Hi, next project: a self-propelled hot air welder for the seams between overlapped plastic sheets on flat roofs. Our contractors still do the long runs with hand tools, and the weld is only as good as the person's patience. Plan on 1,000 a year. I'd like a works cost of about 900 euros.

It runs off a normal 230 V, 16 A site socket. Speed should be settable from 1.5 to 14 m/min, with air up to 550 °C, and the welded band at least 30 mm wide. Roofs fall up to 5 degrees, and where seams cross there's a 2 mm step it has to ride over. It also has to work under pipes and ducts that sit 320 mm above the roof. One person carries it up, so 17 kg at most, everything on board except the cord.

While it waits hot, every hot part must be at least 30 mm off the roof and 15 mm outside the overlap. One hand movement should take it from waiting to welding, and it mustn't stand still with the heat in the seam. To get it to the next seam, people want to roll it with the drive and pressing gear at least 10 mm off the sheet, and no more than 50 N of hand effort to get it into that state. Heaters burn out, so a roofer has to be able to change one on site with one hex key. It's an earthed appliance to EN 60335-2-45, used outdoors in dust and damp.

# The design

Positions: x runs inboard from the overlap's edge, y forward from the drive axle, z up from the roof.

## What the roof and the socket allow

- **Power.** 230 V × 15 A = 3,450 W, which leaves 1 A of the socket free. The heater gets 3,300 W, the rest drives fan and motor. 3,300 W lifts about 260 l/min of air by 600 K, so 620 °C is within reach.
- **Pull.** On a 5 degree fall, 15 kg pulls back with 15 × 9.81 × sin 5° = 13 N. Cord drag and cross seams come on top.
- **Time.** At 14 m/min the sheet moves 233 mm/s. A nozzle slit about 50 mm ahead of the pressing line leaves 0.2 s between heating and pressing.
- **Height.** Under a 320 mm duct, whatever steers the machine has to fold.

## Getting a hot nozzle out of a closed seam

| Option | Result |
|---|---|
| Slide the nozzle sideways only | Its sole stays 1 mm above the roof; 30 mm is asked |
| Tilt it up only | The top sheet lies over it and is lifted with it |
| Slide, then tilt | Meets both, and one lever can do it |

I take the third. The nozzle reaches 40 mm into the overlap. A crank of 31 mm radius moves the blower 62 mm, so the parked nozzle stands 22 mm outside the edge. A roller on the tilt arm runs in a slotted ramp plate. The slot is straight for the first 42 mm or so, then swings the blower up 19 degrees, which leaves the lowest hot part over 40 mm above the roof.

The lever turns 180 degrees, so crank and connecting rod lie in line at both ends and a push on the blower can't move the lever. At the end of the inward stroke the carriage closes a microswitch, and the drive starts. An eccentric on the same crank sets the guide wheel down.

The slot is 1.1 mm wider than its roller. At a 30 mm arm that gives 2.1 degrees of float, and the sole can rise about 5 mm over a cross seam.

## Driving straight and pressing the seam

The pressing roller is also a drive wheel, 100 mm in diameter and 42 mm wide. A second wheel of the same diameter is keyed to the same axle, about 150 mm inboard. Driven on one side only, the machine would pull round toward the other.

Fitted straight to the axle, a 100 rpm, 2.5 N m gear motor gives 31 m/min and 50 N of pull. Through a 16:30 toothed belt it gives about 16 m/min and, after losses, 4.4 N m, or 4.4 / 0.05 = 88 N. At the 7.4 N m peak the belt pulls 7.4 / 0.0239 = 310 N; its seven meshing teeth bear 380 N.

Only weight can load the roller. Two cast iron discs of about 1.35 kg sit on a post on the hood. The roller stands outside the body, so a post directly over it would need an outrigger. At x = 91 about half of each disc's weight, 6.5 N, reaches the roller.

A round belt beside the roller holds the top sheet down. Its outer face runs on a 50 mm radius, like the tyre, so under the roller it moves at floor speed; on its straight run it is about 8 per cent slower.

## Rolling to the next seam

With an estimated 72 N on the two wheels, tipping the machine by hand takes 72 × 237 / 309 = 55 N at the tail, over the limit, and the user would have to keep holding it. A toggle lever pushes a crossbar with two castors down by 54 mm. They start 12 mm above the roof, so the tail rises 42 mm and the roller 42 × 237 / 318 = 31 mm. The hold-down belt lies nearer the front castor and sets the stroke: with 30 mm, enough for the roller, its front presser would rise at most 18 × 117 / 318 = 6.6 mm, short of the 10 mm asked. The toggle goes past dead centre at both ends and stays there; at the lower end a pin through the lever strikes the toggle's straps.

With 54 mm the front presser rises 42 × 117 / 318 = 15.5 mm, which leaves over 12 mm when it sinks by 2.7 mm on its spring; at the idler, where the belt starts 4 mm up, it clears 4 + 42 × 52 / 318 = 10.9 mm, less 0.4 mm for the machine's tilt. The rod needs up to 120 N; with 31 mm of leverage against 95 mm at the grip, the hand gives 120 × 31 / 95 = 39 N, if the rod slides no harder over the longer way. That force and the idler's half millimetre to spare are to be measured. The nose dips, at the guide wheel by 42 × 131 / 318 = 17 mm of the 19 mm that it hangs up when parked, so its arm is folded up for rolling.

On a 5 degree fall 13 N would roll the raised machine away, so a disc spring beside each rear castor's wheel makes it drag. The rear castors are bought with it fitted. Pressed to 0.6 mm, it gives about 110 N. At an estimated friction of 0.2, on radii of 4.2 and 2.7 mm, that is 110 × 0.2 × 6.9 / 15 = 10 N at the tread, or 20 N for the two. The drag and its hold on a wet sheet are to be tested. A brake pedal would strike the roller, whose tyre is only 72 − 50 = 22 mm from the left castor's pivot.

## Heater and blower

230² / 3,300 = 16 ohm. One 1 mm wire, coiled through six channels of a ceramic core, has about 270 cm² of surface, so it carries 12 W/cm². The element plugs into a socket in the cold air. Four M4 screws release the nozzle, and the element pulls out behind it.

The slit is 34.7 mm long and stands at 13 degrees, so it covers 33.8 mm of the seam, from 3 mm inside the edge. Twenty-five 1.2 mm holes preheat the top sheet. A slotted steel guard surrounds the heater tube.

## Pieces, materials, processes at 1,000 a year

Milled from solid, the chassis would start as 146 × 410 × 75 mm, or 12 kg of aluminium, nearly all of it chips. Sheet metal would need added blocks for bearing seat, glands and tower. A gravity die gives the tub in one piece and costs less than a pressure die at this volume. It asks for 1.5 degrees of draft, rounded roots and 1.5 mm of stock on machined faces.

| Pieces | Material | Process |
|---|---|---|
| Chassis, hood, swing lever | Aluminium A356 | Gravity die cast, machined |
| Tower, carriage, blower holder, cradle | Aluminium 6061 | Milled; flat ones laser-cut |
| Roller and wheel hubs, idler | Aluminium 6061 | Turned |
| Tyres | Silicone | Moulded |
| Weights | Cast iron | Sand cast, bored |
| Axle, crank, tilt arm | Steel C45 | Turned or milled |
| Ramp plate and its roller | 42CrMo4 | Milled or turned, hardened |
| Belt carrier, toggle sheets | S235, S355 | Laser-cut |
| Nozzle, heater tube, guard | Stainless 304 | Cut, pressed, welded |
| Blower shell, intake cap, impeller | PA6-GF30 | Injection moulded |
| Diffuser, cone at the heater | PPS-GF40 | Injection moulded |
| Element core; socket | C410; steatite | Extruded or pressed, fired |

## Bought in

Gear motor, fan motor, pulleys and belts, ball bearings, PTFE-lined bushes, castors, disc springs, miniature rail, 24 V supply, display, encoder, switches, thermocouple, thermal fuse, glands, cord and fasteners.

## Order of assembly

1. Front castor, lift bushes, electrics tray and glands into the chassis.
2. Gear motor, belt, axle, side plate, bearings, far wheel, roller.
3. Belt carrier with idler and pressers; then the round belt.
4. Tower, built aside with the swing gear and guide wheel.
5. Blower, built aside, onto its cradle.
6. Hood with panel; post and weights.
7. Toggle, then crossbar with castors; guide bar last.

## Check against the brief

| Target | Verdict |
|---|---|
| 230 V, 16 A | Met: 15 A |
| 1.5 to 14 m/min | Top met, 16 m/min; smooth running at 1.5 to be tested |
| 550 °C | 620 °C worked out; to be tested |
| Band 30 mm | Slit covers 33.8 mm; weld to be tested |
| 5 degree fall | Motor met, 88 N against 13 N; the driven wheels bear only about 72 N, so grip is the limit and is to be tested, wet above all |
| 2 mm step | Met: the least is 2.7 mm, at the belt's pressers |
| 320 mm headroom | Met: 277 mm with the guide bar folded back |
| 17 kg | Met: 15 kg with both weights |
| Waiting: 30 mm up, 15 mm out | Met: over 40 mm and 22 mm |
| One movement; no standing in the seam | One movement met: one lever, and the switch starts the drive at the end of its stroke. Standing still missed: nothing draws the nozzle out if the drive stalls. A spring, held back by an electromagnet, must turn the lever back once an undriven wheel stops or the mains fail; its force and the lever's speed are to be worked out and tested |
| Rolling: 10 mm, 50 N | Met by the sums for roller and drive wheel, 31 mm, and effort, about 39 N. Not shown for the hold-down belt: 10.5 mm leaves only 0.5 mm for the castors' height tolerance and tyre squash, which must be worked out; if they take more, the idler must sit higher. Belt and effort are to be measured |
| Heater change, one hex key | Met: four M4 screws |
| EN 60335-2-45, damp and dust | Not shown: slots in belly and hood open toward bare mains boards. Baffles or a coating, not in the model yet, must keep water and dust off them; then to be tested |
| 900 euros | Not costed, so still open until quotes for all pieces are added up; gravity dies, laser-cut plates, dry bushes and standard motors serve it |

Weak spots that stay open:

- **Roller load.** I estimate 34 N on the roller and 77 N on the front castor. A third disc doesn't fit: three are 55.5 mm high and the post is 47 mm. Peel tests will show whether two are enough. If not, the post must grow to take a third, at about 16.4 kg in all.
- **Fan margin.** The nozzle needs an estimated 3.1 kPa and the fan gives about 3.5. A dirty filter will cost air. How much clogging the 0.4 kPa covers must be worked out; if too little, the impeller must be larger, and so must the shell, as the pillars round it leave only about 1 mm.
- **Hot wire.** Its outlet end runs at an estimated 950 °C. The sensor that trips on a glowing coil has to be set on the first blower.
- **Lift rod.** The castors' load lies up to 60 mm off the rod. It slides at the bushes' normal friction but would jam at about 0.3, so grit matters. The rod needs a wiper at its lower bush, which the model lacks.

The model that follows has no spring on the lever yet, and no baffles or coating for the mains boards. Both gaps hold up its release: they leave the brief unmet and could hurt someone.

design.py (build123d, millimetres) builds the pieces and their assembly, and ends with product, the parts list, where each made piece names the folder of its shop programs. Its other words: bodies: what moves as one, the first standing still; joins: how the copies of a body hold; joints: a tree, each at 0 in the pose drawn; after: joints that move first; flexible: thin and springy; stops: copies that meet at the end of a range; loops: pins that close a linkage; couples: gears, screws, belts and cables; followers: pushed along until they touch; rolls: how it runs on the floor; springs: their two ends; cables: drawn only; order: each copy with the way it comes from, and how far; show: about six seconds of the product at work; set: formed after fitting; along: threaded on before the wire is fixed; pushed: stays until it is moved on; yearly: how many are made in a year; spec: the ratings, loads, sizes and flows of such a product; turn: leaves its place by turning; drives: what moves each axis; tools: tool points with their payload; harnesses: wires and cables with their ends, holds and runs, cut to length. Part 1 of 7:

FILE: design.py
"""Self-propelled hot air overlap welder.

The machine's datum: x runs along the drive axle from the roller's outer edge (the overlap's edge),
y forward from the axle, z up from the floor. Castings and frame plates are dimensioned from it;
turned pieces stand on their own z axis; blower, toggle and panel each have a datum of their own.
"""
import math
from collections import namedtuple

from build123d import *


RIGHT, LEFT, FORE, AFT, UP, DOWN = (1, 0, 0), (-1, 0, 0), (0, 1, 0), (0, -1, 0), (0, 0, 1), (0, 0, -1)
CUT, COMMON = Mode.SUBTRACT, Mode.INTERSECT
CENTRE = [Location()]
CLEAR = {2: 2.4, 3: 3.4, 4: 4.5, 5: 5.5, 6: 6.6, 8: 9}  # ISO 273 clearance holes
PITCH = {2: 0.4, 3: 0.5, 4: 0.7, 5: 0.8, 6: 1, 8: 1.25, 10: 1.5, 12: 1.75}
TAP_DRILL = {2: 1.6, 3: 2.5, 4: 3.3, 5: 4.2, 6: 5, 8: 6.8, 10: 8.5}
POINT = 0.3  # height of a 118 degree drill's point, in diameters
DOWEL_GRIP, BEARING_GRIP = 0.02, 0.02  # dowel holes (P7) and bearing seats (N7) are this much under size
DOWEL_DEPTH, DOWEL_SLOT = 8, (6, 4)  # the second dowel of a pair lies in a slot that points at the first
ROD_FIT = 0.03  # a rod is this much under size where it runs (f7), and over where it is pressed in (r6)
SLIDE_FIT, STEADY_FIT = 0.05, 0.08  # the blower's slide runs on e8; its steady rod only keeps the carriage upright (d9)
KEYWAYS = {10: (3, 1.8, 1.4), 12: (4, 2.5, 1.8)}  # DIN 6885 by shaft: width, depth in the shaft and in the hub
LEAD_IN, MILLED_R, STOCK = 0.8, 3.5, 1.5  # chamfer on shaft ends, milled inside corner, machining stock on castings
QUENCH_R, MOULD_R = 0.5, 0.6  # inside corners of hardened pieces and of mouldings
SHUT_OFF, GATE_SUNK = 4, 0.5  # lean of the steps in a die's parting; room for a gate's vestige
Coil = namedtuple("Coil", "wire outer active_coils free_length fitted_length")


def seat(point, out=UP, across=None):
    """A place whose z axis points out of the face that a fastener or a round piece sits on."""
    return Location(Plane(origin=point, x_dir=across or (UP if abs(out[0]) > 0.9 else RIGHT), z_dir=out))


def polar(radius, angle, centre=(0, 0)):
    return centre[0] + radius * math.cos(math.radians(angle)), centre[1] + radius * math.sin(math.radians(angle))


def slope(angle):
    return math.tan(math.radians(angle))


def heading(start, end):
    return math.degrees(math.atan2(end[1] - start[1], end[0] - start[0]))


def belt_centres(length, r1, r2):
    """Distance between two pulleys in an endless belt."""
    b = length - math.pi * (r1 + r2)
    return (b + math.sqrt(b * b - 8 * (r1 - r2) ** 2)) / 4


# ---- Chassis and hood
DRAFT, ROOT_R, CORE_R, HOOD_WALL, HOOD_EDGE, TUB_WALL = 1.5, 2.5, 1.5, 3.5, 3, 4
BODY_LEFT, TAIL_RIGHT, BODY_RIGHT, TOWER_FOOT_RIGHT, TOWER_RIGHT = 62, 162, 208, 201, 230
TAIL_Y, STEP_Y, WAIST_Y, FRONT_Y, NOSE_Y = -41, 56, 204, 290, 326
BELLY_Z, TAIL_RIM_Z, RIM_Z, WELL_Z, TOWER_Z = 18, 80, 93, 115, 209
FLOOR_Z = BELLY_Z + TUB_WALL
PAD_Z = FLOOR_Z + 1.5  # machined pads under motor bracket and tray
SHELF_Y, SHELF_Z, SHELF_TOP = -84, 58, 64
SIDE_PLATE_X, SIDE_PLATE_Y = 68, 85
TUB_FRONT_Y = 264
CHASSIS_PLAN = [(BODY_LEFT, TAIL_Y), (66, -74), (75, SHELF_Y), (TAIL_RIGHT, SHELF_Y), (TAIL_RIGHT, STEP_Y), (BODY_RIGHT, STEP_Y), (BODY_RIGHT, WAIST_Y),
                (TOWER_FOOT_RIGHT, WAIST_Y + 4), (TOWER_FOOT_RIGHT, FRONT_Y), (187, NOSE_Y), (73, NOSE_Y), (BODY_LEFT, FRONT_Y)]
CHASSIS_BELLY = [(SHELF_Y - 1, SHELF_Z - STOCK), (TAIL_Y, SHELF_Z - STOCK), (-39, BELLY_Z), (200, BELLY_Z), (TUB_FRONT_Y - 2, 35), (TUB_FRONT_Y - 1, 69), (FRONT_Y, 70), (NOSE_Y + 1, 89.5)]
CHASSIS_PARTING = [(y, z + STOCK) for y, z in ((SHELF_Y - 1, SHELF_TOP), (TAIL_Y - 1, SHELF_TOP), (TAIL_Y, TAIL_RIM_Z), (STEP_Y - 7, TAIL_RIM_Z), (STEP_Y - 5.5, RIM_Z), (NOSE_Y + 1, RIM_Z))]
TUB_PLAN = [(76, -36), (158, -36), (158, -27), (150, -20), (150, 20), (158, 27), (158, 60), (204, 60), (204, 199), (194, 208), (183, 213), (183, 228), (195.5, 234),
            (195.5, 265), (183, 270), (183, 285), (66, 285), (66, 193), (73, 187), (73, 144), (66, 138), (66, 98), (76, 90)]
TUB_SIDE = [(-45, FLOOR_Z), (199, FLOOR_Z), (255, 37.5), (256, 73), (295, 74), (295, 110), (-45, 110)]
NOSE_POCKET = [(67, 289), (196, 289), (183.5, 321), (76.5, 321)]
CHASSIS_PADS = [((110, 50), (26, 18)), ((110, 86), (26, 18)), ((150, 112), (16, 30)), ((150, 182), (16, 22))]  # middle and size
CHASSIS_RIBS, RIB_Z = [((101, 125), (66, 3.5)), ((101, 165), (66, 3.5)), ((134, 148), (3.5, 88))], 31
INLETS = [(181, 85 + 22 * k) for k in range(5)]
GLAND_BOSS, AXLE_WAY, TOGGLE_HOLE = 29, 22, 16.2
CHINE = Plane((184, 262, 35), z_dir=(-1, -0.45, 1))  # the bevel under the front right corner
CASTOR_BAY = (132, 216, 47)  # right wall, rear wall, roof
TOWER_FRONT = [(40, 73), (188, 73), (TOWER_RIGHT, 137), (228.5, 191), (184, TOWER_Z), (40, TOWER_Z)]
TOWER_SIDE = [(195, 60), (FRONT_Y + 1.5, 60), (FRONT_Y - 1, 220), (226, 220)]
DECK_Y, DECK_Z, DECK_ANGLE = 12, 146.5, 3.5
DECK_SIDE = [(TAIL_Y - 4, 62.5), (230, 62.5), (230, DECK_Z + (230 - DECK_Y) * slope(DECK_ANGLE)), (DECK_Y + 5, DECK_Z + 5 * slope(DECK_ANGLE)),
             (DECK_Y + 4, WELL_Z + 1.5), (-32.7, WELL_Z + 1.5)]
RIDGE_KNEE, RIDGE_Z, RIDGE_ANGLE = 152, 167, 7.5
RIDGE_FRONT = [(156.5, 60), (BODY_RIGHT + 0.7, 60), (BODY_RIGHT - 1, 149), (190, RIDGE_Z), (158.5, RIDGE_Z)]
RIDGE_SIDE = [(5, 70), (WAIST_Y - 4, 70), (WAIST_Y + 22, 180), (15, 180)]
POST_AT, WELL_R = (91, 19), 72
HOOD_LAP_Y = 286  # the hood's front wall lies on the front plate's rebate
FRONT_NOTCH, NOTCH_R = [(117.5, 215), (117.5, 188), (144.5, 158), (144.5, 85)], 7
ARCH_Z, POST_BOSS = 104, 18
VENT_AT, VENT_SIZE = (183.5, 145), (60, 6)
RATING_AT, RATING_SIZE = (179, 112.5), (36, 25)
BADGE_AT, BADGE_SIZE = (151, 272), (46, 11)
SIDE_PLATE = [(-39, BELLY_Z), (SIDE_PLATE_Y, BELLY_Z), (SIDE_PLATE_Y, 104), (20, 110.5), (-33.5, 110.5), (TAIL_Y, TAIL_RIM_Z), (TAIL_Y, SHELF_Z)]
CORD_GLAND = seat((102.5, TAIL_Y - 1, 82), AFT)
BODY_GLAND = seat((168, TUB_FRONT_Y - 3.5, 52), FORE)
FUSE_HOLDER = seat((TOWER_FOOT_RIGHT - 2, 246, 73), RIGHT)
HOOD_PLUG = seat((153, FRONT_Y, 128), FORE)
HOOD_FRONT_SCREWS = [seat((x, FRONT_Y - 1.8, z), FORE) for x, z in ((125.5, 195), (153, 106.5))]
HOOD_REAR_SCREWS = [seat((x, -37.5, 85), AFT) for x in (76, 129)]
HOOD_SIDE_SCREWS = [seat((BODY_LEFT + 3, y, 99), LEFT) for y in (-25, 69)]
SIDE_CAP, SIDE_CAP_D = seat((BODY_LEFT, 21, 97.5), LEFT), 16
SIDE_PLATE_SCREWS = [seat((BODY_LEFT, y, z), LEFT) for y, z in ((60, 34), (60, 68))]
SIDE_PLATE_DOWELS = [seat((BODY_LEFT + 1, y, z), RIGHT) for y, z in ((-22, 36), (60, 51))]
EARTH_SCREWS = [seat((83, 32, TAIL_RIM_Z)), *[seat((x, y, 45)) for x, y in ((92, 165), (120, 202), (92, 125))]]  # cord, supply, heater, hood
EARTH_LUG = (16, 10)  # on the left wall, so that the cord's earth stays high above the axle
HOOD_EARTH = seat((124, 103, 137), DOWN, LEFT)
WEIGHT_D, WEIGHT_T, WEIGHT_BORE = 134, 18.5, 25.5
POST_D, POST_L, POST_STUD, POST_CAP_D, POST_CAP_L = 25, 47, 16, 27, 53

# ---- Drive
ROLLER_D, ROLLER_W, TYRE_BORE, AXLE_D = 100, 42, 84, 12
AXLE_Z = ROLLER_D / 2
AXLE_X, AXLE_L, AXLE_WASHER_T, SPACER_BORE, KEYWAY_R = 8, 173, 3, 12.2, AXLE_D / 2 + KEYWAYS[AXLE_D][2]
AXLE_BODY_D, AXLE_RELIEF = 16, (11.5, 2)  # each end is clamped against its own shoulder, behind a grinding relief
HUB_WEB, FAR_WEB, AXLE_STUD, WHEEL_WASHER_T = 22, 7, 17.5, 4
FAR_WHEEL_X, FAR_WHEEL_W = 165, 18
FLANGE_X, FLANGE_D, FLANGE_SPIGOT = 56, 84, 36
BEARING_6001, BEARING_608 = (12, 17.1, 28, 8), (8, 12.5, 22, 7)  # bore, inner ring, outside, width
BEARING_X = (60, 153)
AXLE_KEYS = {"Roller key": (34, 20), "Pulley key": (134, 20), "Wheel key": (171, 10)}  # middle and length, DIN 6885 A 4 x 4
KEY_SEAT = seat((AXLE_D / 2 - KEYWAYS[AXLE_D][1], 0, 0), RIGHT)
AXLE_TEETH, MOTOR_TEETH, BELT_TEETH, BELT_PITCH, BELT_W, BELT_X = 30, 16, 51, 5, 16, 136.5  # AT5: seven teeth in mesh bear 380 N, the peak pull is 310 N
BELT_LAND, BELT_BACK, BELT_TOOTH = 0.6, 0.9, (3.6, 2.5, 1.2)  # inside and outside the pitch line; the tooth's root, tip and height
PULLEY_HUB, PULLEY_FLANGE, PULLEY_FACE, MOTOR_HUB_D = 8, 1.5, BELT_W + 2, 20
PULLEY_L = PULLEY_HUB + PULLEY_FACE + 2 * PULLEY_FLANGE
AXLE_PULLEY_X, MOTOR_PULLEY_X = (BELT_X + way * (PULLEY_L + PULLEY_HUB) / 2 for way in (-1, 1))  # the ends of their hubs
AXLE_PITCH_R, MOTOR_PITCH_R = (teeth * BELT_PITCH / (2 * math.pi) for teeth in (AXLE_TEETH, MOTOR_TEETH))
BELT_SPAN, BELT_ANGLE = belt_centres(BELT_TEETH * BELT_PITCH, AXLE_PITCH_R, MOTOR_PITCH_R), 10
MOTOR_Y, MOTOR_Z = polar(BELT_SPAN, BELT_ANGLE, (0, AXLE_Z))
MOTOR_X, BRACKET_T, BRACKET_LEGS, BRACKET_Y = 119, 6, (30, 70), (40, 96)
MOTOR_HOLES = [polar(21, angle) for angle in (0, 120, 240)]
MOTOR = seat((MOTOR_X, MOTOR_Y, MOTOR_Z), RIGHT)
MOTOR_SHAFT_D, MOTOR_KEY_L = 10, 20
MOTOR_KEY = seat((MOTOR_SHAFT_D / 2 - KEYWAYS[MOTOR_SHAFT_D][1], 0, BELT_X + 2 - MOTOR_X), RIGHT)
MOTOR_PULLEY = seat((MOTOR_PULLEY_X, MOTOR_Y, MOTOR_Z), LEFT)
PULLEY_SCREW = seat((0, MOTOR_HUB_D / 2, PULLEY_HUB / 2), FORE)  # only keeps the keyed pulley in line
MOTOR_SCREWS = [MOTOR * Pos(x, y, BRACKET_T) for x, y in MOTOR_HOLES]
BRACKET_SCREWS = [seat((106, y, BELLY_Z), DOWN) for y in (50, 86)]
CORD_D, CORD_X, IDLER_Y, IDLER_D, PRESSER_D = 8, 47, 185, 72, 22  # the round hold-down belt and its wheels
IDLER_LIFT = 4  # the idler clears hems and cross seams, and takes no weight off the roller
IDLER_Z, PRESSER_Z, PRESSER_Y = IDLER_LIFT + (IDLER_D + CORD_D) / 2, CORD_D + PRESSER_D / 2, (78, 120)
IDLER = seat((CORD_X, IDLER_Y, IDLER_Z), RIGHT)
CARRIER_X, STUB_D = 57, 6
CARRIER = [(128, 106), (128, 78), (160, 78), (160, 51), (128, 51), (120, 28), (78, 28), (70, 51), (52, 51), (48, 11), (165, 11), (198, 32), (198, 106)]
CARRIER_SCREWS = [seat((CARRIER_X, y, 87), LEFT) for y in (153, 178)]
PRESSER_W, PRESSER_ARM_L, PRESSER_ARM_T, PRESSER_EAR, PRESSER_SWING = 9.2, 22, 5, (5, 23), 7  # bell cranks; one spring pulls their ears together
PRESSER_ARM_X, ANCHOR_D = CARRIER_X - PRESSER_ARM_T - 0.2, 4
PRESSER_PIVOTS = [seat((CARRIER_X, y + way * PRESSER_ARM_L, PRESSER_Z), LEFT) for y, way in zip(PRESSER_Y, (-1, 1))]
PRESSER_ARMS = [seat((PRESSER_ARM_X + k * PRESSER_ARM_T, pivot.position.Y, PRESSER_Z), (RIGHT, LEFT)[k], (FORE, AFT)[k]) for k, pivot in enumerate(PRESSER_PIVOTS)]
ANCHORS = [seat((CORD_X, *tuple((arm * Pos(*PRESSER_EAR)).position)[1:]), RIGHT) for arm in PRESSER_ARMS]
ANCHOR_ROOM = round(ANCHOR_D + 2 * math.hypot(*PRESSER_EAR) * slope(PRESSER_SWING), 1)
PRESSER_SPRING = Coil(0.8, 7, 63, 62, ANCHORS[1].position.Y - ANCHORS[0].position.Y + ANCHOR_D + 1.6)  # 5 N on each presser
PRESSER_SPRING_AT = seat((ANCHORS[0].position + ANCHORS[1].position) / 2, FORE, UP) * Pos(0, 0, -PRESSER_SPRING.fitted_length / 2)


def on_axle(x):
    return seat((x, 0, AXLE_Z), RIGHT)


DISC_T = 5
DISC_HOLES = [polar(30, angle) for angle in (8, 188)]
FLANGE_HOLES = [polar(26, angle) for angle in (60, 180, 300)]
DISC_SCREWS = [on_axle(-DISC_T) * seat((x, y, 0), DOWN) for x, y in DISC_HOLES]
FLANGE_SCREWS = [on_axle(FLANGE_X) * seat((x, y, 0), DOWN) for x, y in FLANGE_HOLES]
AXLE_WASHER, WHEEL_WASHER = seat((AXLE_X - 0.5, 0, AXLE_Z), LEFT), on_axle(FAR_WHEEL_X + FAR_WHEEL_W)

# ---- Castors and lift
CASTOR_H, CASTOR_D, CASTOR_W, CASTOR_TRAIL, FORK_W, FORK_T = 42, 30, 14, 9, 20, 1.5
CASTOR_AXLE = seat((0, CASTOR_TRAIL, CASTOR_D / 2 - CASTOR_H), RIGHT)
CASTOR_DRAG = (10, 5.2, 0.4, 0.6)  # the disc spring that makes a rear wheel drag: outside, bore, thickness, fitted height
CASTOR_HUB_END = FORK_W / 2 - FORK_T - CASTOR_DRAG[3]
FRONT_CASTOR = Pos(82, 246, CASTOR_H) * Rot(0, 0, 180)
CASTOR_PLATE, CASTOR_PLATE_T = [(70, 223), (125, 223), (125, 277), (70, 277)], CASTOR_BAY[2] - CASTOR_H
CASTOR_SEAT = [(50, 220), (128, 220), (128, 280), (50, 280)]
CASTOR_PLATE_SCREWS = [seat((116, y, CASTOR_H), DOWN) for y in (232, 250)]
BAR_X, BAR_Y, BAR_W = 102.5, -72, 25
BAR_Z, BAR_TOP, EAR_Z, EAR_TOP = 27, 42, 54, 62
BAR_INNER, BAR_OUTER, BAR_END, CASTOR_SPAN, PIN_SPAN = 68, 77, 115, 208, 43
PIN_D, PIN_L, PIN_SEAT, BUSH_D = 10, 90, 5, 14
BUSH_NECK, BUSH_BARB, BUSH_COLLAR_D, BUSH_COLLAR_T = 13.4, 1.2, 19.5, 4  # the collar snaps over a barb on the bush
PIN_X = (BAR_X - PIN_SPAN / 2, BAR_X + PIN_SPAN / 2)
REAR_CASTORS = [Pos(BAR_X + side * CASTOR_SPAN / 2, BAR_Y, EAR_Z) * Rot(0, 0, turn) for side, turn in ((-1, 15), (1, -10))]
CASTORS = [*REAR_CASTORS, FRONT_CASTOR]
TOGGLE_X, TOGGLE_Z, TOGGLE_TURN = 147, 161.5, -45
TOGGLE = Pos(TOGGLE_X, BAR_Y, TOGGLE_Z) * Rot(0, 0, TOGGLE_TURN) * Rot(90, 0, 0)  # on the lever's pivot; y up, z along the pivot
TOGGLE_NUT = (16, 22, 5)  # thread, across flats, height: its corners turn clear of the bush collar
THROW, THROW_ANGLE, TOGGLE_SWING = 27, 93, 188  # past dead centre at both ends; the stroke lifts the hold-down belt clear too
LINK_TOP, LINK_FOOT, LEVER_STOP = polar(THROW, THROW_ANGLE), (0, -21.5), (-13.03, 24.4)
LINK_T, LINK_PLAY, TOGGLE_SHEET, TOGGLE_GAP, STOP_PIN_L = 4, 0.5, 2, 0.1, 22
LEVER_IN = (LINK_T + LINK_PLAY) / 2
LEVER_OUT, PIVOT_WASHER_T = LEVER_IN + TOGGLE_SHEET, 1
STRAP_IN, STRAP_OUT, STRAP_W = LEVER_OUT + PIVOT_WASHER_T + TOGGLE_GAP, 8, 15
TOGGLE_FOOT, TOGGLE_BASE_H = SHELF_TOP - TOGGLE_Z, 16
TOGGLE_NOSE, NOSE_WELL_D, NOSE_WELL_Z = 28, 17, 34  # the rod's guide reaches down into the raised crossbar
ROD_BUSH_D, ROD_BUSH_L = 12, 8  # PTFE-lined, as the castors' load lies up to 60 off the rod
ROD_BUSH_Z = (-TOGGLE_NOSE, TOGGLE_BASE_H - 1 - ROD_BUSH_L)  # from the shelf; the rod's fork stops short of the upper one
STRAP_KNEE, STRAP_FOOT, JOGGLE = -6.5, TOGGLE_FOOT + 5, 30
STRAP_EDGE = [(STRAP_W / 2, 0), (STRAP_W / 2, -30), (9, TOGGLE_FOOT + TOGGLE_BASE_H), (9, STRAP_FOOT)]  # widest where it leaves the base
STRAP_PLAN = [*STRAP_EDGE, *[(-x, y) for x, y in STRAP_EDGE[::-1]]]
STRAP_HOLES = [((0, 0), 5), ((-3.5, STRAP_FOOT + 6), 3), ((3.5, STRAP_FOOT + 6), 3)]  # pivot and plug welds; a seam runs round the foot too
PIVOT_BORE, LINK_BORES, CONROD_BORE = 5.1, (5.1, 4.05), 6.05  # reamed, to run on rivets and dowels
LEVER_HEAD = [(-24, 26), (-21, 11), (-4, -7), (7, -7), (7, 32), (-13, 36)]
GRIP_AT, GRIP_ANGLE = (-32, 44.5), 134
TOGGLE_GRIP = TOGGLE * Pos(*GRIP_AT) * Rot(0, 0, GRIP_ANGLE)
GRIP_ROWS = [(0, 0, 21, 17), (20, 1, 24, 19), (40, 2, 26, 21), (56, 1, 26, 21), (74, -4, 20, 17)]  # along, aside, wide, thick
GRIP_END = Plane((69, -4, 0), z_dir=(*polar(-1, -18), 0))
GRIP_FLUTES, GRIP_FLUTE_W = [((12 + 5 * k, 2 + 1.9 * k), (38, 2 * k - 2), (56 - k, 1 + 1.8 * k)) for k in range(5)], 1
BAR_SCREWS = [seat((x, BAR_Y, BAR_Z), DOWN) for x in (*PIN_X, TOGGLE_X)]

# ---- Tower and swing gear
BASE_Z, BASE_REAR, BASE_FRONT = 87, 214, 284
CHEEK_X, CHEEK_IN, PLATE_Y, HEAD_Y, HEAD_Z = 59, 75, 278, 257.5, 194
SHAFT_Y, SHAFT_Z, SHAFT_D, SHAFT_NECK, SHAFT_BUSH_D, CHEEK_EYE = 241, 191, 20, 16, 23, 14.5
SHAFT_X, SHAFT_STEP, SHAFT_END = 44, 148, 184
PILOT_D, PILOT_L = 8, 5  # the blower holder turns on this while the nozzle's height is set
STEADY_AT, STEADY_D, STEADY_GRIP = (256, 174), 8, 12
SLIDE_ROD_D, SLIDE_ROD_L, END_BUSH_L = 10, 90, 10
LEVER_X, LEVER_Z, LEVER_L, LEVER_T, LEVER_FACE = 102.5, 153, 75, 13, 341
LEVER_ANGLE = -18  # at welding; it swings over the top, and stays a finger's room above the chassis's nose
LEVER_SHAFT_D, LEVER_SEAT_D, LEVER_Y = 12, 16, PLATE_Y + 21.2
LEVER_HUB = LEVER_FACE - LEVER_Y
LEVER_PARTING = LEVER_HUB - 10.5
LEVER_HANDLE, LEVER_HANDLE_D, LEVER_HANDLE_L, LEVER_HANDLE_STUD = Pos(LEVER_L, 0, LEVER_PARTING + LEVER_T / 2), 18, 45, 12
CRANK_R, CRANK_DISC, CRANK_Y, CONROD_L, CONROD_T = 31, 40, 268, 50, 4
STROKE, TILT, CRANK_T, CRANK_ROOM_Y = 2 * CRANK_R, 19, PLATE_Y - CRANK_Y - 0.2, CRANK_Y - CONROD_T - 1
WRIST_X = LEVER_X + CRANK_R + CONROD_L
CRANK_CROSS, CRANK_CROSS_L, CRANK_CROSS_TOP, CRANK_CROSS_HOLE = Rot(0, 0, 45) * seat((0, 0, 5), RIGHT), 30, 18, 33  # the cross pin's hole is blind, and leaves the detent's track whole
ARM_W, ARM_L, FOLLOWER_R, FOLLOWER_D, FOLLOWER_HEX = 12, 20, 30, 12, 11
ARM_SEAT_D, ARM_FLATS, ARM_FLAT_R = 19, 16.5, 3  # two flats on the shaft take the tilt arm's torque
FOLLOWER_W, FOLLOWER_CLIP = 7, (4, 9, 0.7)  # a ball-faced roller behind a DIN 6799 4 clip: groove, outside, thickness
FOLLOWER_X, FOLLOWER_SEAT, FOLLOWER_TIP = SHAFT_STEP + ARM_W / 2, FOLLOWER_R - ARM_L, FOLLOWER_R - 9
FOLLOWER = Pos(FOLLOWER_X, SHAFT_Y, SHAFT_Z - FOLLOWER_R)
CARRIAGE_X, CARRIAGE_END = SHAFT_STEP + ARM_W + 0.2, 181
STEADY_L = CARRIAGE_X + STEADY_GRIP - CHEEK_X
POST_X, POST_T, POST_REAR, POST_FRONT, POST_TOE = 184.5, 10, 229, 253, (271, 111)
FLOAT = 2.1  # degrees that the blower swings up against its weight: the sole then clears a 4 mm hem, hot
RAMP_RISE, RAMP_RUN, RAMP_CREST = FOLLOWER_R * math.sin(math.radians(TILT)), 16, FOLLOWER_X - STROKE + 2
TRACK_W, TRACK_R = round(FOLLOWER_D + FOLLOWER_R * slope(FLOAT), 1), 7.5
TRACK = [(FOLLOWER_X + 1.5, SHAFT_Y), (RAMP_CREST + RAMP_RUN, SHAFT_Y), (RAMP_CREST, SHAFT_Y - RAMP_RISE), (RAMP_CREST - 3.5, SHAFT_Y - RAMP_RISE)]  # the roller's way
RAMP_X, RAMP_FOOT, RAMP_T, RAMP_REAR, RAMP_BACK, RAMP_NOTCH = (CHEEK_IN + 0.5, 168), 154, 10, 220, 252.5, (112, 237)  # the notch leaves room at a base screw
RAMP_SCREWS = [seat((x, y, RAMP_FOOT + RAMP_T)) for x, y in ((84, 245), (122, 227), (151, 227))]
FRONT_PLATE = [(CHEEK_X, RIM_Z), (160, RIM_Z), (160, 118), (148, 122), (148, 162), (132, 186), (132, 203), (117, 203), (117, TOWER_Z), (CHEEK_X, TOWER_Z)]
CHEEK = [(216, RIM_Z), (PLATE_Y, RIM_Z), (PLATE_Y, HEAD_Z), (228, HEAD_Z), (216, 158)]
FRONT_PLATE_SCREWS = [seat((x, FRONT_Y, z), FORE) for x, z in ((100, 201), (134, 114.5), (67, 114.5))]
UPRIGHT_SCREWS = [seat((x, y, BASE_Z), DOWN) for x, y in ((67, 226), (67, 264), (116, 266), (150, 245))]
POST_SCREWS = [seat((POST_X + POST_T / 2, y, BASE_Z), DOWN) for y in (242, 258)]
CHEEK_DOWELS = [seat(((CHEEK_X + CHEEK_IN) / 2, y, RIM_Z), DOWN) for y in (236, 273)]  # these put the shaft's bush and the slide rod in line
POST_DOWELS = [seat((POST_X + POST_T / 2, y, RIM_Z), DOWN) for y in (234, 266)]
BASE_SCREWS = [seat((x, y, RIM_Z)) for x, y in ((86, 228), (189, 221), (189, 277))]
BASE_SEAT = [(50, BASE_REAR - 0.3), (198, BASE_REAR - 0.3), (198, BASE_FRONT + 0.5), (50, BASE_FRONT + 0.5)]
CRANK_STOPS = [seat((LEVER_X + side * 25, CRANK_Y + 2, LEVER_Z - 10.5), FORE) for side in (-1, 1)]
DETENT = seat((LEVER_X, 272.5, LEVER_Z - CRANK_DISC / 2 - 0.3))
START_SWITCH = seat((CARRIAGE_END + 6, POST_FRONT, 181), FORE, DOWN)
CARRIAGE_FACE, CARRIAGE_STEP, TRIP_PIN_L, TRIP_BORE = CRANK_Y - CONROD_T - 0.4, CARRIAGE_END - 4, 16, 4.1
LEAD_HOLE = seat((176, 264, RIM_Z))
SWITCH_SCREWS = [START_SWITCH * Pos(x, 0, 6.4) for x in (-4.75, 4.75)]


def on_shaft(x):
    return seat((x, SHAFT_Y, SHAFT_Z), RIGHT)


def on_lever(y, x=LEVER_X):
    return seat((x, y, LEVER_Z), FORE)


# ---- Guide bar and guide wheel
HINGE_AT, BAR_LEAN, GUIDE_BAR_L, GRIP_FROM = (86.5, 270, 257), 32, 268, 142
FOOT_T, KNUCKLE_D, KNUCKLE_W, KNUCKLE_NECK, KNUCKLE_BORE, SPIGOT_D, SPIGOT_L = 8, 21, 13, 14, 8.1, 16, 22
KNUCKLE_TEETH, TOOTH_TIP, TOOTH_ROOT = 24, 0.6, 1  # face teeth: above and, at the rim, below their pitch plane
GUIDE_BAR_D, SOCKET_D, SOCKET_BEAD, BAR_FOOT = 20, 22, 1.2, (55, 25)
CROSS_PIN, CROSS_PIN_L = seat((0, 0, -KNUCKLE_NECK - 6), FORE), GUIDE_BAR_D + 2  # only its chamfers stand out of the tube
FOOT_SCREWS = [seat((HINGE_AT[0] + side * 21.5, HINGE_AT[1], TOWER_Z + FOOT_T)) for side in (-1, 1)]
KNUCKLES = [Pos(HINGE_AT), Pos(HINGE_AT) * Rot(-BAR_LEAN, 0, 0) * Rot(0, 180, 0)]
BAR_FOLD = (-128, 66)  # back onto the weight post, and forward
GUIDE_BAR = Pos(HINGE_AT) * Rot(-BAR_LEAN, 0, 0)
GUIDE_X, GUIDE_W, BLOCK_Z, BLOCK_L = 20, 49, 60, 34.7
BEAM_Y, RAIL_Y, GUIDE_PLATE_T = 272, BASE_FRONT + 13, 4  # miniature rail 12
GUIDE_Z, GUIDE_TOP, GUIDE_LIFT, RAIL_SCREW_ROOM = 20, 80, 20, 6.5  # counterbore for M3 by DIN 974
CLEVIS_Y = RAIL_Y + GUIDE_PLATE_T
CLEVIS_SLOT, CLEVIS_SLOT_X, CLEVIS_GAP, CLEVIS_SAW = [(316.8, 86), (312, 66), (312, 20)], GUIDE_X - 3, 7, 80
CLEVIS = [(CLEVIS_Y, 32), (334, 32), (338, 36), (338, 43), (328, 58), (328, 69), (321, 76), (CLEVIS_Y, 76)]
CLEVIS_SOCKETS = [(-3, 5.5, 5, 6), (-6, 16, 3, 2)]  # in its top: place, diameter and depth
ARM_PIVOT, GUIDE_ARM_W, GUIDE_WHEEL_Y, GUIDE_WHEEL_D = (319, 62), 12, 368, 37
GUIDE_AXLE, ARM_SWING = (GUIDE_WHEEL_Y, GUIDE_WHEEL_D / 2), (-2, 125)
ARM_FACE, ARM_SPRING, ARM_BUSH_D, ARM_BUSH_HEAD, ARM_BUSH_L = GUIDE_X + 3, (12.5, 6.2, 0.7, 0.8), 8, 4.7, 6.2  # the disc spring: outside, bore, thickness, fitted height
ARM_ANGLE = math.degrees(math.atan2(GUIDE_AXLE[1] - ARM_PIVOT[1], GUIDE_AXLE[0] - ARM_PIVOT[0]))
ARM_STOP = polar(GUIDE_ARM_W / 2 + 2, ARM_ANGLE + ARM_SWING[0] - 90, polar(26, ARM_ANGLE + ARM_SWING[0], ARM_PIVOT))  # this screw stops the lowered arm
BEAM_SCREWS = [seat((x, BEAM_Y + 6, RIM_Z)) for x in (43.5, 53.5)]
BLOCK_HOLES = [(GUIDE_X + dx, BLOCK_Z + dz) for dz in (7.5, -7.5) for dx in (-10, 10)]
BLOCK_SCREWS = [seat((x, BASE_FRONT - 5, z), AFT) for x, z in BLOCK_HOLES]
RAIL_SCREWS = [seat((GUIDE_X, CLEVIS_Y + 8, z), FORE) for z in (37.5, 62.5)]
RAIL_HOLES = [seat((0, 0, place.position.Z - BLOCK_Z), FORE) for place in RAIL_SCREWS]
CASE_SCREWS = [seat((GUIDE_X + dx, CLEVIS_Y, z), FORE) for dx in (-20, 20) for z in (GUIDE_Z + 5, GUIDE_TOP - 7)]
ARM_BUSH = seat((ARM_FACE + ARM_SPRING[3], *ARM_PIVOT), RIGHT)
CLEVIS_SCREWS = [ARM_BUSH * Pos(0, 0, ARM_BUSH_HEAD), seat((GUIDE_X + 9, *ARM_STOP), RIGHT)]

# ---- Guide lift: an eccentric on the crank works a rocker, which sets the guide wheel down as the nozzle swings in
ECCENTRIC, ECCENTRIC_D, ECCENTRIC_EYE, ECCENTRIC_ROD_L, LIFTER_T, LIFTER_W = 4, 24, 31, 51, 3, 7
ECCENTRIC_ROD_Y, LIFTER_Y = PLATE_Y + 0.1, PLATE_Y + LIFTER_T + 0.4
ECCENTRIC_FLOOR, LIFTER_FLOOR = ECCENTRIC_ROD_Y + LIFTER_T + 0.2, LIFTER_Y + LIFTER_T + 0.2  # pockets in the front plate's back
LIFTER_PIVOT, LIFTER_KNEE, LIFTER_PIN, LIFTER_SLOT = (81, 99.5), (62, 97), (LEVER_X, LEVER_Z + ECCENTRIC - ECCENTRIC_ROD_L), 5.5
LIFTER_POCKET = [(50, 85), (111, 85), (111, 113), (96, 113), (79, 106.5), (66, 106.5), (50, 116)]
PIVOT_HEX, PIVOT_STUD, TRUNNION_D = 10, 12, 4
COLLAR_AT, COLLAR_W, COLLAR_GIVE = (30, 102), 10, 8
GUIDE_STUD = Pos(COLLAR_AT[0], RAIL_Y - 6, GUIDE_TOP + 3)
GUIDE_SPRING = Coil(0.6, 7.6, 6, 21, COLLAR_AT[1] - COLLAR_W / 2 - GUIDE_STUD.position.Z)  # 4.5 N on the guide wheel


def on_lifter(at, y=LIFTER_Y):
    return seat((at[0], y, at[1]), FORE)


# ---- Blower: its datum lies in the joint of shell and cone, z toward the tail, y toward the cradle
BLOWER_X, BLOWER_Y, BLOWER_Z, BLOWER_ANGLE = -15, 217, 151, 32
BLOWER = Pos(BLOWER_X, BLOWER_Y, BLOWER_Z) * Rot(BLOWER_ANGLE - 90, 0, 0)
PIVOT = (BLOWER.inverse() * Pos(SHAFT_X, SHAFT_Y, SHAFT_Z)).position
BULGE_R, SHOULDER_Z, HANDLE_R, SHELL_L, SHELL_WALL, CONE_L, CONE_R = 42.5, 32, 27.5, 128, 2.5, 38, 33.5
HOLDER_X, HOLDER_T, HOLDER_TOP, HOLDER_Z, HOLDER_BROW, HOLDER_RECESS, CRADLE_Y, CRADLE_T = 51, 16, -37.5, (24, 70), 14, (7.5, 28), 43, 8
HOLDER_FOOT, CRADLE_X, CRADLE_Z = CRADLE_Y + CRADLE_T + 3, -28, (HOLDER_Z[0], 79)
HOLDER = [(HOLDER_TOP, HOLDER_BROW), (-16, HOLDER_BROW), (0, HOLDER_Z[0]), (HOLDER_FOOT, HOLDER_Z[0]), (HOLDER_FOOT, HOLDER_Z[1]), (HOLDER_TOP, HOLDER_Z[1])]
TUBE_D, GUARD_D, GUARD_END, MITRE_AT, MITRE = 48, 58, -170, -165, 18
GASKET_T, FLANGE_OD, HEATER_SCREW_R, LEVELLING = 0.8, 65, 28.3, 4  # the nozzle turns so many degrees each way in the flange's slots
HEATER_Z = -CONE_L - 2 * GASKET_T  # the heater flange's seat, on earth ring and gasket
TUBE_END = HEATER_Z - 1  # the flange is welded in its bore, below its seat
MITRE_PLANE = Plane(Pos(0, 0, MITRE_AT) * Rot(MITRE, 0, 0))
CORNERS = (45, 135, 225, 315)
GUARD_SLOTS = ((-95, 3), (-95, 93), (-125, 51), (-139, -3), (-139, 109))  # place along the axis and turn of each opposite pair
GUARD_T, GUARD_SLOT, GUARD_NOTCH, GUARD_MOUTH = 1, (24, 7), (44, 13, 5), (16, 116)  # the mouth: length and degrees
COIL_WIRE, COIL_D, COIL_TURNS, COIL_RISE, COIL_TAIL = 1, 8.4, 54, 1, 2  # one wire through six channels: 16 ohm, 3300 W at 230 V
ELEMENT_D, ELEMENT_L, ELEMENT_Z, CHANNEL_R, CHANNEL_D = 43.4, 90, -55, 14.5, 10
CHANNELS = [polar(CHANNEL_R, 120 + 60 * k) for k in range(6)]  # in the order that the current takes
PRONGS, PRONG_D, PRONG_L, PRONG_SPIGOT, PRONG_SUNK = [polar(17.5, angle) for angle in (150, 30)], 3, 21, 2, 8
FIRED_PLAY = 0.5  # round what passes through a small hole in a ceramic; the large sizes have 2 % of room
MICA_D, MICA_BORE, MICA_L = 45.5, 44.5, 112
STOP_Z, STOP_BORE, STOP_T, ELEMENT_SPACER_L = HEATER_Z - MICA_L, 40, 1.5, 6
SOCKET_SEAT_D, SOCKET_T, SOCKET_BOSS, AIR_HOLE_D = 47.4, 6, 12, 11.5
AIR_HOLE, AIR_SLOTS, AIR_SLOT_ARC = (0, CHANNEL_R), (219, 321), 18
SOCKET_Z, SOCKET_SCREW_X, SOCKET_POST_D, SOCKET_POST_HOLLOW = SOCKET_T - CONE_L, 18.5, 7.2, 20  # the socket's back lies on two posts of the diffuser
SOCKET_SCREWS = [seat((way * SOCKET_SCREW_X, 0, -CONE_L), DOWN) for way in (-1, 1)]
DIFFUSER_D, DIFFUSER_T, VANES, VANE_ANGLE, VANE_H, VANE_PLAY, PILLAR_D = 58, 2, 8, 22.5, 8.5, 0.15, 7
PARTITION_Y, PARTITION_T = 4.5, 2.2  # between the heater's terminals and the sensors
GLOW_SENSOR, GLOW_CAN, GLOW_PITCH, GLOW_LEG = Pos(0, -CHANNEL_R, SOCKET_Z), (4.7, 5), 2.54, 4  # TO-18
SLEEVE_D, SLEEVE_COLLAR, SLEEVE_FOOT, SLEEVE_TOP, SLEEVE_SLIT = 4.6, 5.4, -16, 7, 11.5
SLEEVE_BORE = PRONG_D - 0.1  # the prong spreads its four fingers against a steel spring, which keeps its force when hot
GARTER_WIRE, GARTER_BORE, GARTER_TURNS, GARTER_PITCH, GARTER_FREE = 0.6, 4, 3, 0.75, 20  # that spring: 19 N on each finger
GARTER_Z, GARTER_L = SLEEVE_FOOT + 1.2, GARTER_TURNS * GARTER_PITCH + GARTER_WIRE
SLEEVE_TAIL, SLEEVE_SHOULDER, CLIP_GROOVE, CLIP_T = 3.4, -3, 2.3, 0.6  # groove for DIN 6799 2.3
PROBE_D, PROBE_L, PROBE_Z, PROBE_POT = 1.5, 115, -155, (4.5, 10)  # on the axis, 8.5 or more from all that is live
EARTH_TAB_W, EARTH_TAB_R, EARTH_TAB_H, EARTH_RELIEF, EARTH_WINDOW = 6.3, 26.5, 10, 1, (9, 28.8)  # the window: width and reach
EARTH_RING_BORE, EARTH_TAB_ROOT, HEATER_EYE = TUBE_D + 0.5, EARTH_TAB_R + 2, 4.3
DUCTS, DUCT_SIZE, DUCT_R, LEDGE_R = [(0, 38.5), (0, -38.5)], (14.6, 9.6), 3.3, 38.4
SEAL_L, SEAL_LIP, SEAL_SQUEEZE, SEAL_HOLES, SEAL_BORES = 6, 1.5, 0.3, [(x, 36.3) for x in (-3.9, 3.9, 0)], (3, 3, 2.4)
FOOT_Z, FOOT_SIZE = 49, (34, 58)
TONGUE_Z, TONGUE, TONGUE_H, SIDE_SET = 35, (32, 4), 2, 2  # the foot's tongue keeps the blower in line, and slides this far each way to set the nozzle to the roller
CARRIER_D, CARRIER_Z, FAN_MOTOR_Z, IMPELLER_D, IMPELLER_Z, FAN_GROOVE = 78.6, 17, 30.5, 62, 6, 3.2  # groove for DIN 6799 3.2
FAN_CLIP_Z, SEAL_Z = IMPELLER_Z - CLIP_T, CARRIER_Z + SHELL_WALL - SEAL_L
SHELL_SCREWS = [seat((*polar(36, angle), -4), DOWN) for angle in CORNERS]
HEATER_SCREWS = [seat((*polar(HEATER_SCREW_R, angle), HEATER_Z - 2), DOWN) for angle in CORNERS]
FAN_MOTOR_SCREWS = [seat((x, 0, FAN_MOTOR_Z - SHELL_WALL), DOWN) for x in (-9.5, 9.5)]
INTAKE_SCREW = seat((0, HANDLE_R + 0.15, SHELL_L - 4.5), FORE)
MESH_D, MESH_BORE, MESH_T, MESH_CATCH, INTAKE_RIM, INTAKE_SLOTS, INTAKE_SLOT = 45, 29, 0.5, 0.7, 4.3, 18, (7, 3.6)
GUARD_SCREWS = [seat((0, GUARD_D / 2, z), FORE) for z in (-70, -117)]
CRADLE_SCREWS = [seat((x, CRADLE_Y + CRADLE_T, z), FORE) for z in (49.5, 72.5) for x in (-11.5, 11.5)]
HOLDER_SCREWS = [seat((HOLDER_X + HOLDER_T, CRADLE_Y + CRADLE_T / 2, z), RIGHT) for z in (33, 61)]
ROD_SOCKETS = [seat((CRADLE_X, CRADLE_Y + CRADLE_T / 2, z), LEFT) for z in (43, 61)]
CORNER_SCREW = seat((CRADLE_X + 5, CRADLE_Y, CRADLE_Z[1] - 8), AFT)
SET_ANGLES, SET_R = (0, 100), 19  # the two screws that lock the nozzle's height
SET_SCREWS = [seat((PIVOT.X + 5, *polar(SET_R, angle, (PIVOT.Y, PIVOT.Z))), RIGHT) for angle in SET_ANGLES]
LUG_W, JACK_ARM, JACK_L, JACK_FACE = 16.5, 15, 12, 1  # the blower rests on the jack screw, which is turned with the nozzle down
JACK_SCREW = seat((PIVOT.X + 2.5, PIVOT.Y + JACK_ARM, PIVOT.Z - LUG_W / 2 - JACK_L), DOWN)
SOLE_Z, SOLE_T, SHOE_TOP, SHOE_LIP, SHOE_WALL, SLIT_Y, SLIT_ANGLE, SEAM_W = 1, 0.8, 7.5, 6.6, 0.8, 47, 13, 40
SHOE_FLOOR, SHOE_R, SHOE_BROW = SOLE_Z + SOLE_T, 3 * SHOE_WALL, 11
SOLE_KNEE, SOLE_LEAD = 105, 8  # the toe is turned up, and hems and cross seams run in under it
SLIT = Pos(0, SLIT_Y) * Rot(0, 0, SLIT_ANGLE)
THROAT_Y, THROAT, SKIRT_Z, ELBOW_T = 95, (68, 14), 19, 1
SHOE_X, SHOE_HEEL, SHOE_TOE = BLOWER_X - THROAT[1] / 2 - SHOE_R, THROAT_Y - THROAT[0] / 2 - SHOE_R, THROAT_Y + THROAT[0] / 2 + SHOE_R
SHOE = [(SHOE_X, SHOE_TOE), (SHOE_X, SHOE_HEEL), (-2, SHOE_HEEL), (0, SLIT_Y), (SEAM_W, SLIT_Y + SEAM_W * slope(SLIT_ANGLE)), (SEAM_W, 90), (14, SHOE_TOE)]
SHOE_ROUNDS = {0: 6.5, 1: 6.5, 2: 6, 5: 70, 6: 25}  # corner and radius
PREHEAT_D, PREHEAT_HOLES = 1.2, [(5 + 7 * column - 1.2 * row, 64 + 8 * row + 1.5 * column) for row in range(5) for column in range(5)]
HORN_Z, HORN_KNEE, HORN_D, HORN_R, ELBOW_SLOPE = 6.3, (-14.2, 25), 3, 5, 41
HORN = [(0, 0), (43, 0), HORN_KNEE, polar(10, 180 - ELBOW_SLOPE, HORN_KNEE)]  # its upper end lies on the elbow's seam

# ---- Electrics
PANEL_X, PANEL_Y, PANEL_SIZE, PANEL_RIM = 113, 159, (74, 98), (2, 0.6)
PANEL = Pos(PANEL_X, PANEL_Y, DECK_Z + (PANEL_Y - DECK_Y) * slope(DECK_ANGLE)) * Rot(DECK_ANGLE, 0, 0)
WINDOW_AT, WINDOW_SIZE, KNOB_AT = (-8, -22), (46, 30), (-8, 27)
KEYS = [(26, y) for y in (-36, -20, -4, 12)]
BOARD_DROP, CONTROL_SIZE = 8, (64, 88)
CONTROL_HOLES = [(x, y) for x in (-27, 15) for y in (0, 39)]
MAIN_SWITCH = Pos(174, 180, RIDGE_Z) * Rot(0, 0, 90)
TRAY_X, TRAY_T, TRAY_TOE, TRAY_TOP, TRAY_Y = 162, 4, 141, 122, (68, 196)
SUPPLY, SUPPLY_SIZE = seat((TRAY_X + TRAY_T + 8, 132, 92), RIGHT, FORE), (101.6, 50.8, 25.4)  # 4 x 2 inch, on standoffs in the air that rises from the inlets
SUPPLY_HOLES = [(x, y) for x in (-47.6, 47.6) for y in (-22.2, 22.2)]
SUPPLY_IN, SUPPLY_OUT, SUPPLY_EARTH = Pos(46, 6, 1.6), Pos(-46, 0, 1.6) * Rot(0, 0, 180), Pos(46, -11, 1.6)  # two JST VH headers and a 6.3 mm tab
POWER_BOARD, POWER_SIZE = seat((TRAY_X - 8, 146, 80), LEFT, FORE), (96, 76)
POWER_HOLES = [(x, y) for x in (-43, 43) for y in (-24, 24)]
TRIAC_AT, TRIAC_REACH, TRIAC_PITCH, TRIAC_ACCESS = (15, 6), 21, 5.475, 6.5  # its screw, and from there to its legs
TRIAC_PINS = [(TRIAC_AT[0] + k * TRIAC_PITCH, TRIAC_AT[1] - TRIAC_REACH) for k in (-1, 0, 1)]
SUPPLY_LEADS = [(-15, -8.4), (-8, -8.4)]
TRIAC = POWER_BOARD * Pos(*TRIAC_AT, -8)
BOARD_R, BOARD_HOLE, RING_T, EARTH_WASHER_T = 2, 3.2, 0.8, 0.5
EARTH_WASHERS = [*[place * Pos(0, 0, RING_T) for place in (*EARTH_SCREWS, HOOD_EARTH)], *[BLOWER * place for place in HEATER_SCREWS]]
TIE_MOUNTS = [Pos(66, 118, RIM_Z + STOCK) * Rot(0, -DRAFT, 0) * seat((0, 0, -18), RIGHT), seat((TRAY_X + TRAY_T, 160, 50), RIGHT)]  # on the tub's wall and behind the tray
CORD_CLIP_D, CORD_CLIP_W, CORD_CLIP_T, CORD_CLIP_REACH = 8, 9.5, 1.2, 10
CORD_CLIPS = [*[Pos(MOTOR_X + BRACKET_T / 2, y, PAD_Z + BRACKET_LEGS[1]) * Rot(0, 0, turn) for y, turn in ((45, 180), (79, 145))],
              seat((TRAY_X, 78, 112), LEFT, FORE)]  # on motor bracket and tray: they lead the mains cores round the belt
CORD_CLIP_EYE = seat((CORD_CLIP_REACH, 0, CORD_CLIP_T + CORD_CLIP_D / 2), FORE)
CUT_OUT = Pos(*PRONGS[0], SOCKET_Z + SLEEVE_TOP + 4) * Rot(0, 0, VANE_ANGLE - 90)  # square to the vane that carries its fork
CUT_OUT_D, CUT_OUT_SLEEVE_D, CUT_OUT_SLEEVE_L = 4, 5, 20
PANEL_NETS = "+3V3 GND FWD REV ENC_A ENC_B FAN TACHO HEAT RELAY START SCK MISO TC_CS".split()  # between the two boards, from pin 1
DISPLAY_PINS = [(2.54 * (k - 3.5), -14) for k in range(8)]
TRAY_SCREWS = [seat((149, y, BELLY_Z), DOWN) for y in (112, 182)]
MAINS_D, GLAND_GRIP, FERRITE_D, FERRITE_L = 10, 8.8, 19, 40
FERRITE = Location(Plane((111, -177, 41), z_dir=(10, -30, -16)))
PLUG_D, PLUG_L, PLUG_NOSE, PLUG_PINS = 44, 62, (36.7, 18), (4.8, 19, 19)  # CEE 7/4: the nose's diameter and length; the pins' diameter, length and spacing
MAINS_PLUG = Pos(295, -372, PLUG_D / 2) * Rot(0, 0, -30) * seat((0, 0, 0), LEFT)
PLUG_SIDES = [Rot(0, 0, turn) for turn in (0, 180)]
DROOP_R, DROOP = 140, 25  # the bend guard hangs under the cord's weight
BLOWER_GLAND = BLOWER * Pos(0, 0, SHELL_L + SHELL_WALL)

# ---- Bought switches
START_L = 19.8  # case length
START_H = 10.2  # case height
START_T = 6.4  # case thickness
START_BELOW = 2.9  # mounting holes above the case's foot
START_PITCH = 9.5  # between the mounting holes
START_HOLE = 2.35  # mounting hole
START_PX = -2.5  # plunger from the middle, along x
START_PD = 2  # plunger diameter
START_TX = [-8, 0.8, 8]  # terminals along x
START_TERM_W = 3.2  # terminal width
START_TERM_L = 6.4  # terminal length
START_TERM_T = 0.5  # terminal thickness
START_EYE = 1.6  # hole in the terminal, 0 for none

START_FREE = 8.9  # actuator's top at rest, above the holes
ROCKER_L = 32  # rim length, in front of the panel
ROCKER_W = 25  # rim width
ROCKER_RIM = 2.2  # rim thickness
ROCKER_CUT_L = 30.2  # cut-out length
ROCKER_CUT_W = 22.2  # cut-out width
ROCKER_PANEL_MIN = 0.8  # thinnest panel
ROCKER_PANEL_MAX = 3  # thickest panel
ROCKER_DEPTH = 17  # body depth behind the panel's front, without the tabs
ROCKER_GUARD = 8.5  # height of the two side guards
ROCKER_TILT = 8  # tilt of the rocker to either side
ROCKER_TAB_W = 6.3  # width of the push-on tabs
ROCKER_TAB_L = 9  # length of the tabs
ROCKER_TABS = [[0, -5.5], [0, 5.5], [10, -5.5], [10, 5.5]]  # tabs' places, x and y
ENCODER_W = 12  # body width
ENCODER_DEEP = 13.2  # body length, across the rows of pins
ENCODER_H = 6.5  # from the board to the seat behind the panel
ENCODER_BUSH = 7  # bush's thread, 0.75 pitch
ENCODER_BUSH_L = 5  # bush's length
ENCODER_SHAFT = 6  # shaft's diameter
ENCODER_SHAFT_L = 15  # shaft's end above the seat
ENCODER_FLAT = 4.5  # shaft across its flat
ENCODER_FLAT_L = 7  # flat's length
ENCODER_PINS = [(-2.5, -7.5), (0, -7.5), (2.5, -7.5), (-2.5, 7), (2.5, 7)]  # pins' places: A, C, B, then the switch's two
ENCODER_LUG = 5.6  # holding lugs' distance from the axis, along x
START_PRESSED = 0.9
TRIP_PIN = START_SWITCH * seat((START_PX, START_FREE - START_PRESSED, START_T / 2), FORE)  # set to the welding position, and locked by its screw
TRIP_SCREW = seat(TRIP_PIN.position + (-TRIP_PIN_L / 2, 7, 0), FORE)

# ---- Fasteners
SCREWS = {
    "Disc screw": "ISO10642 M4x12", "Flange screw": "ISO10642 M4x20", "Axle screw": "ISO7380 M5x16", "Side plate screw": "ISO10642 M5x16",
    "Motor screw": "ISO10642 M5x16", "Pulley screw": "ISO4026 M4x5", "Bracket screw": "ISO7380 M5x12", "Carrier screw": "ISO4762 M5x16",
    "Idler screw": "ISO7380 M5x20", "Rear castor screw": "ISO10642 M6x20", "Front castor screw": "ISO10642 M6x16", "Castor plate screw": "ISO10642 M5x16",
    "Crossbar screw": "ISO10642 M6x25", "Front plate screw": "ISO10642 M5x25", "Upright screw": "ISO10642 M5x16", "Post screw": "ISO10642 M4x16", "Trip screw": "ISO4026 M4x5",
    "Base screw": "ISO4762 M5x16", "Beam screw": "ISO10642 M4x16", "Switch screw": "ISO4762 M2x12", "Long foot screw": "ISO4762 M5x35",
    "Short foot screw": "ISO4762 M5x20", "Knuckle screw": "ISO7380 M8x35", "Block screw": "ISO4762 M3x8", "Rail screw": "ISO4762 M3x16",
    "Case screw": "ISO10642 M3x12", "Clevis screw": "ISO4762 M4x16", "Hood front screw": "ISO7380 M4x10", "Hood rear screw": "ISO4762 M4x10",
    "Hood side screw": "ISO4762 M5x12", "Earth screw": "ISO7380 M4x8", "Tray screw": "ISO7380 M4x10", "Supply screw": "ISO4762 M3x6",
    "Power board screw": "ISO7380 M3x6", "Control board screw": "TAPPING 2.9x8", "Shell screw": "TAPPING 3.5x32", "Heater screw": "ISO4762 M4x10",
    "Fan motor screw": "ISO7380 M3x6", "Guard screw": "ISO7380 M3x4", "Cradle screw": "ISO4762 M5x16", "Corner screw": "ISO4762 M4x8", "Holder screw": "ISO10642 M4x25",
    "Height screw": "ISO4762 M5x12", "Intake screw": "TAPPING 2.9x9.5", "Triac screw": "ISO7380 M3x5", "Ramp screw": "ISO10642 M5x20", "Jack screw": "ISO4026 M4x12",
    "Socket screw": "TAPPING 2.9x13", "Clip screw": "ISO7380 M3x10",
}


# ---- Features

def side(x):
    """Sketch plane across the machine at x, with y and z as its coordinates."""
    return Plane.YZ.offset(x)


def front(y):
    """Sketch plane at y, with x and z as its coordinates; it faces the rear."""
    return Plane.XZ.offset(-y)


def level(z):
    return Plane.XY.offset(z)


def outline(plane, points, radius=0, inset=0):
    """A sketch of straight sides, with rounded corners."""
    area = sum(a[0] * b[1] - b[0] * a[1] for a, b in zip(points, [*points[1:], points[0]]))
    with BuildSketch(plane) as sketch:
        Polygon(*(points if area > 0 else points[::-1]), align=None)
        if inset:
            offset(amount=-inset, kind=Kind.INTERSECTION)
        if radius:
            fillet(sketch.vertices(), radius)
    return sketch.sketch


def turned(points, mode=Mode.ADD):
    """Revolves a half section of (radius, z) about z."""
    revolve(outline(Plane.XZ, points), Axis.Z, mode=mode)


def block(x, y, z, mode=Mode.ADD):
    with Locations((x[0], y[0], z[0])):
        Box(x[1] - x[0], y[1] - y[0], z[1] - z[0], align=Align.MIN, mode=mode)


def rounds(places, d, z0, z1, mode=Mode.ADD):
    """A round boss at each place, from z0 to z1 along the place's axis."""
    with Locations(*places), Locations((0, 0, (z0 + z1) / 2)):
        Cylinder(d / 2, abs(z1 - z0), mode=mode)
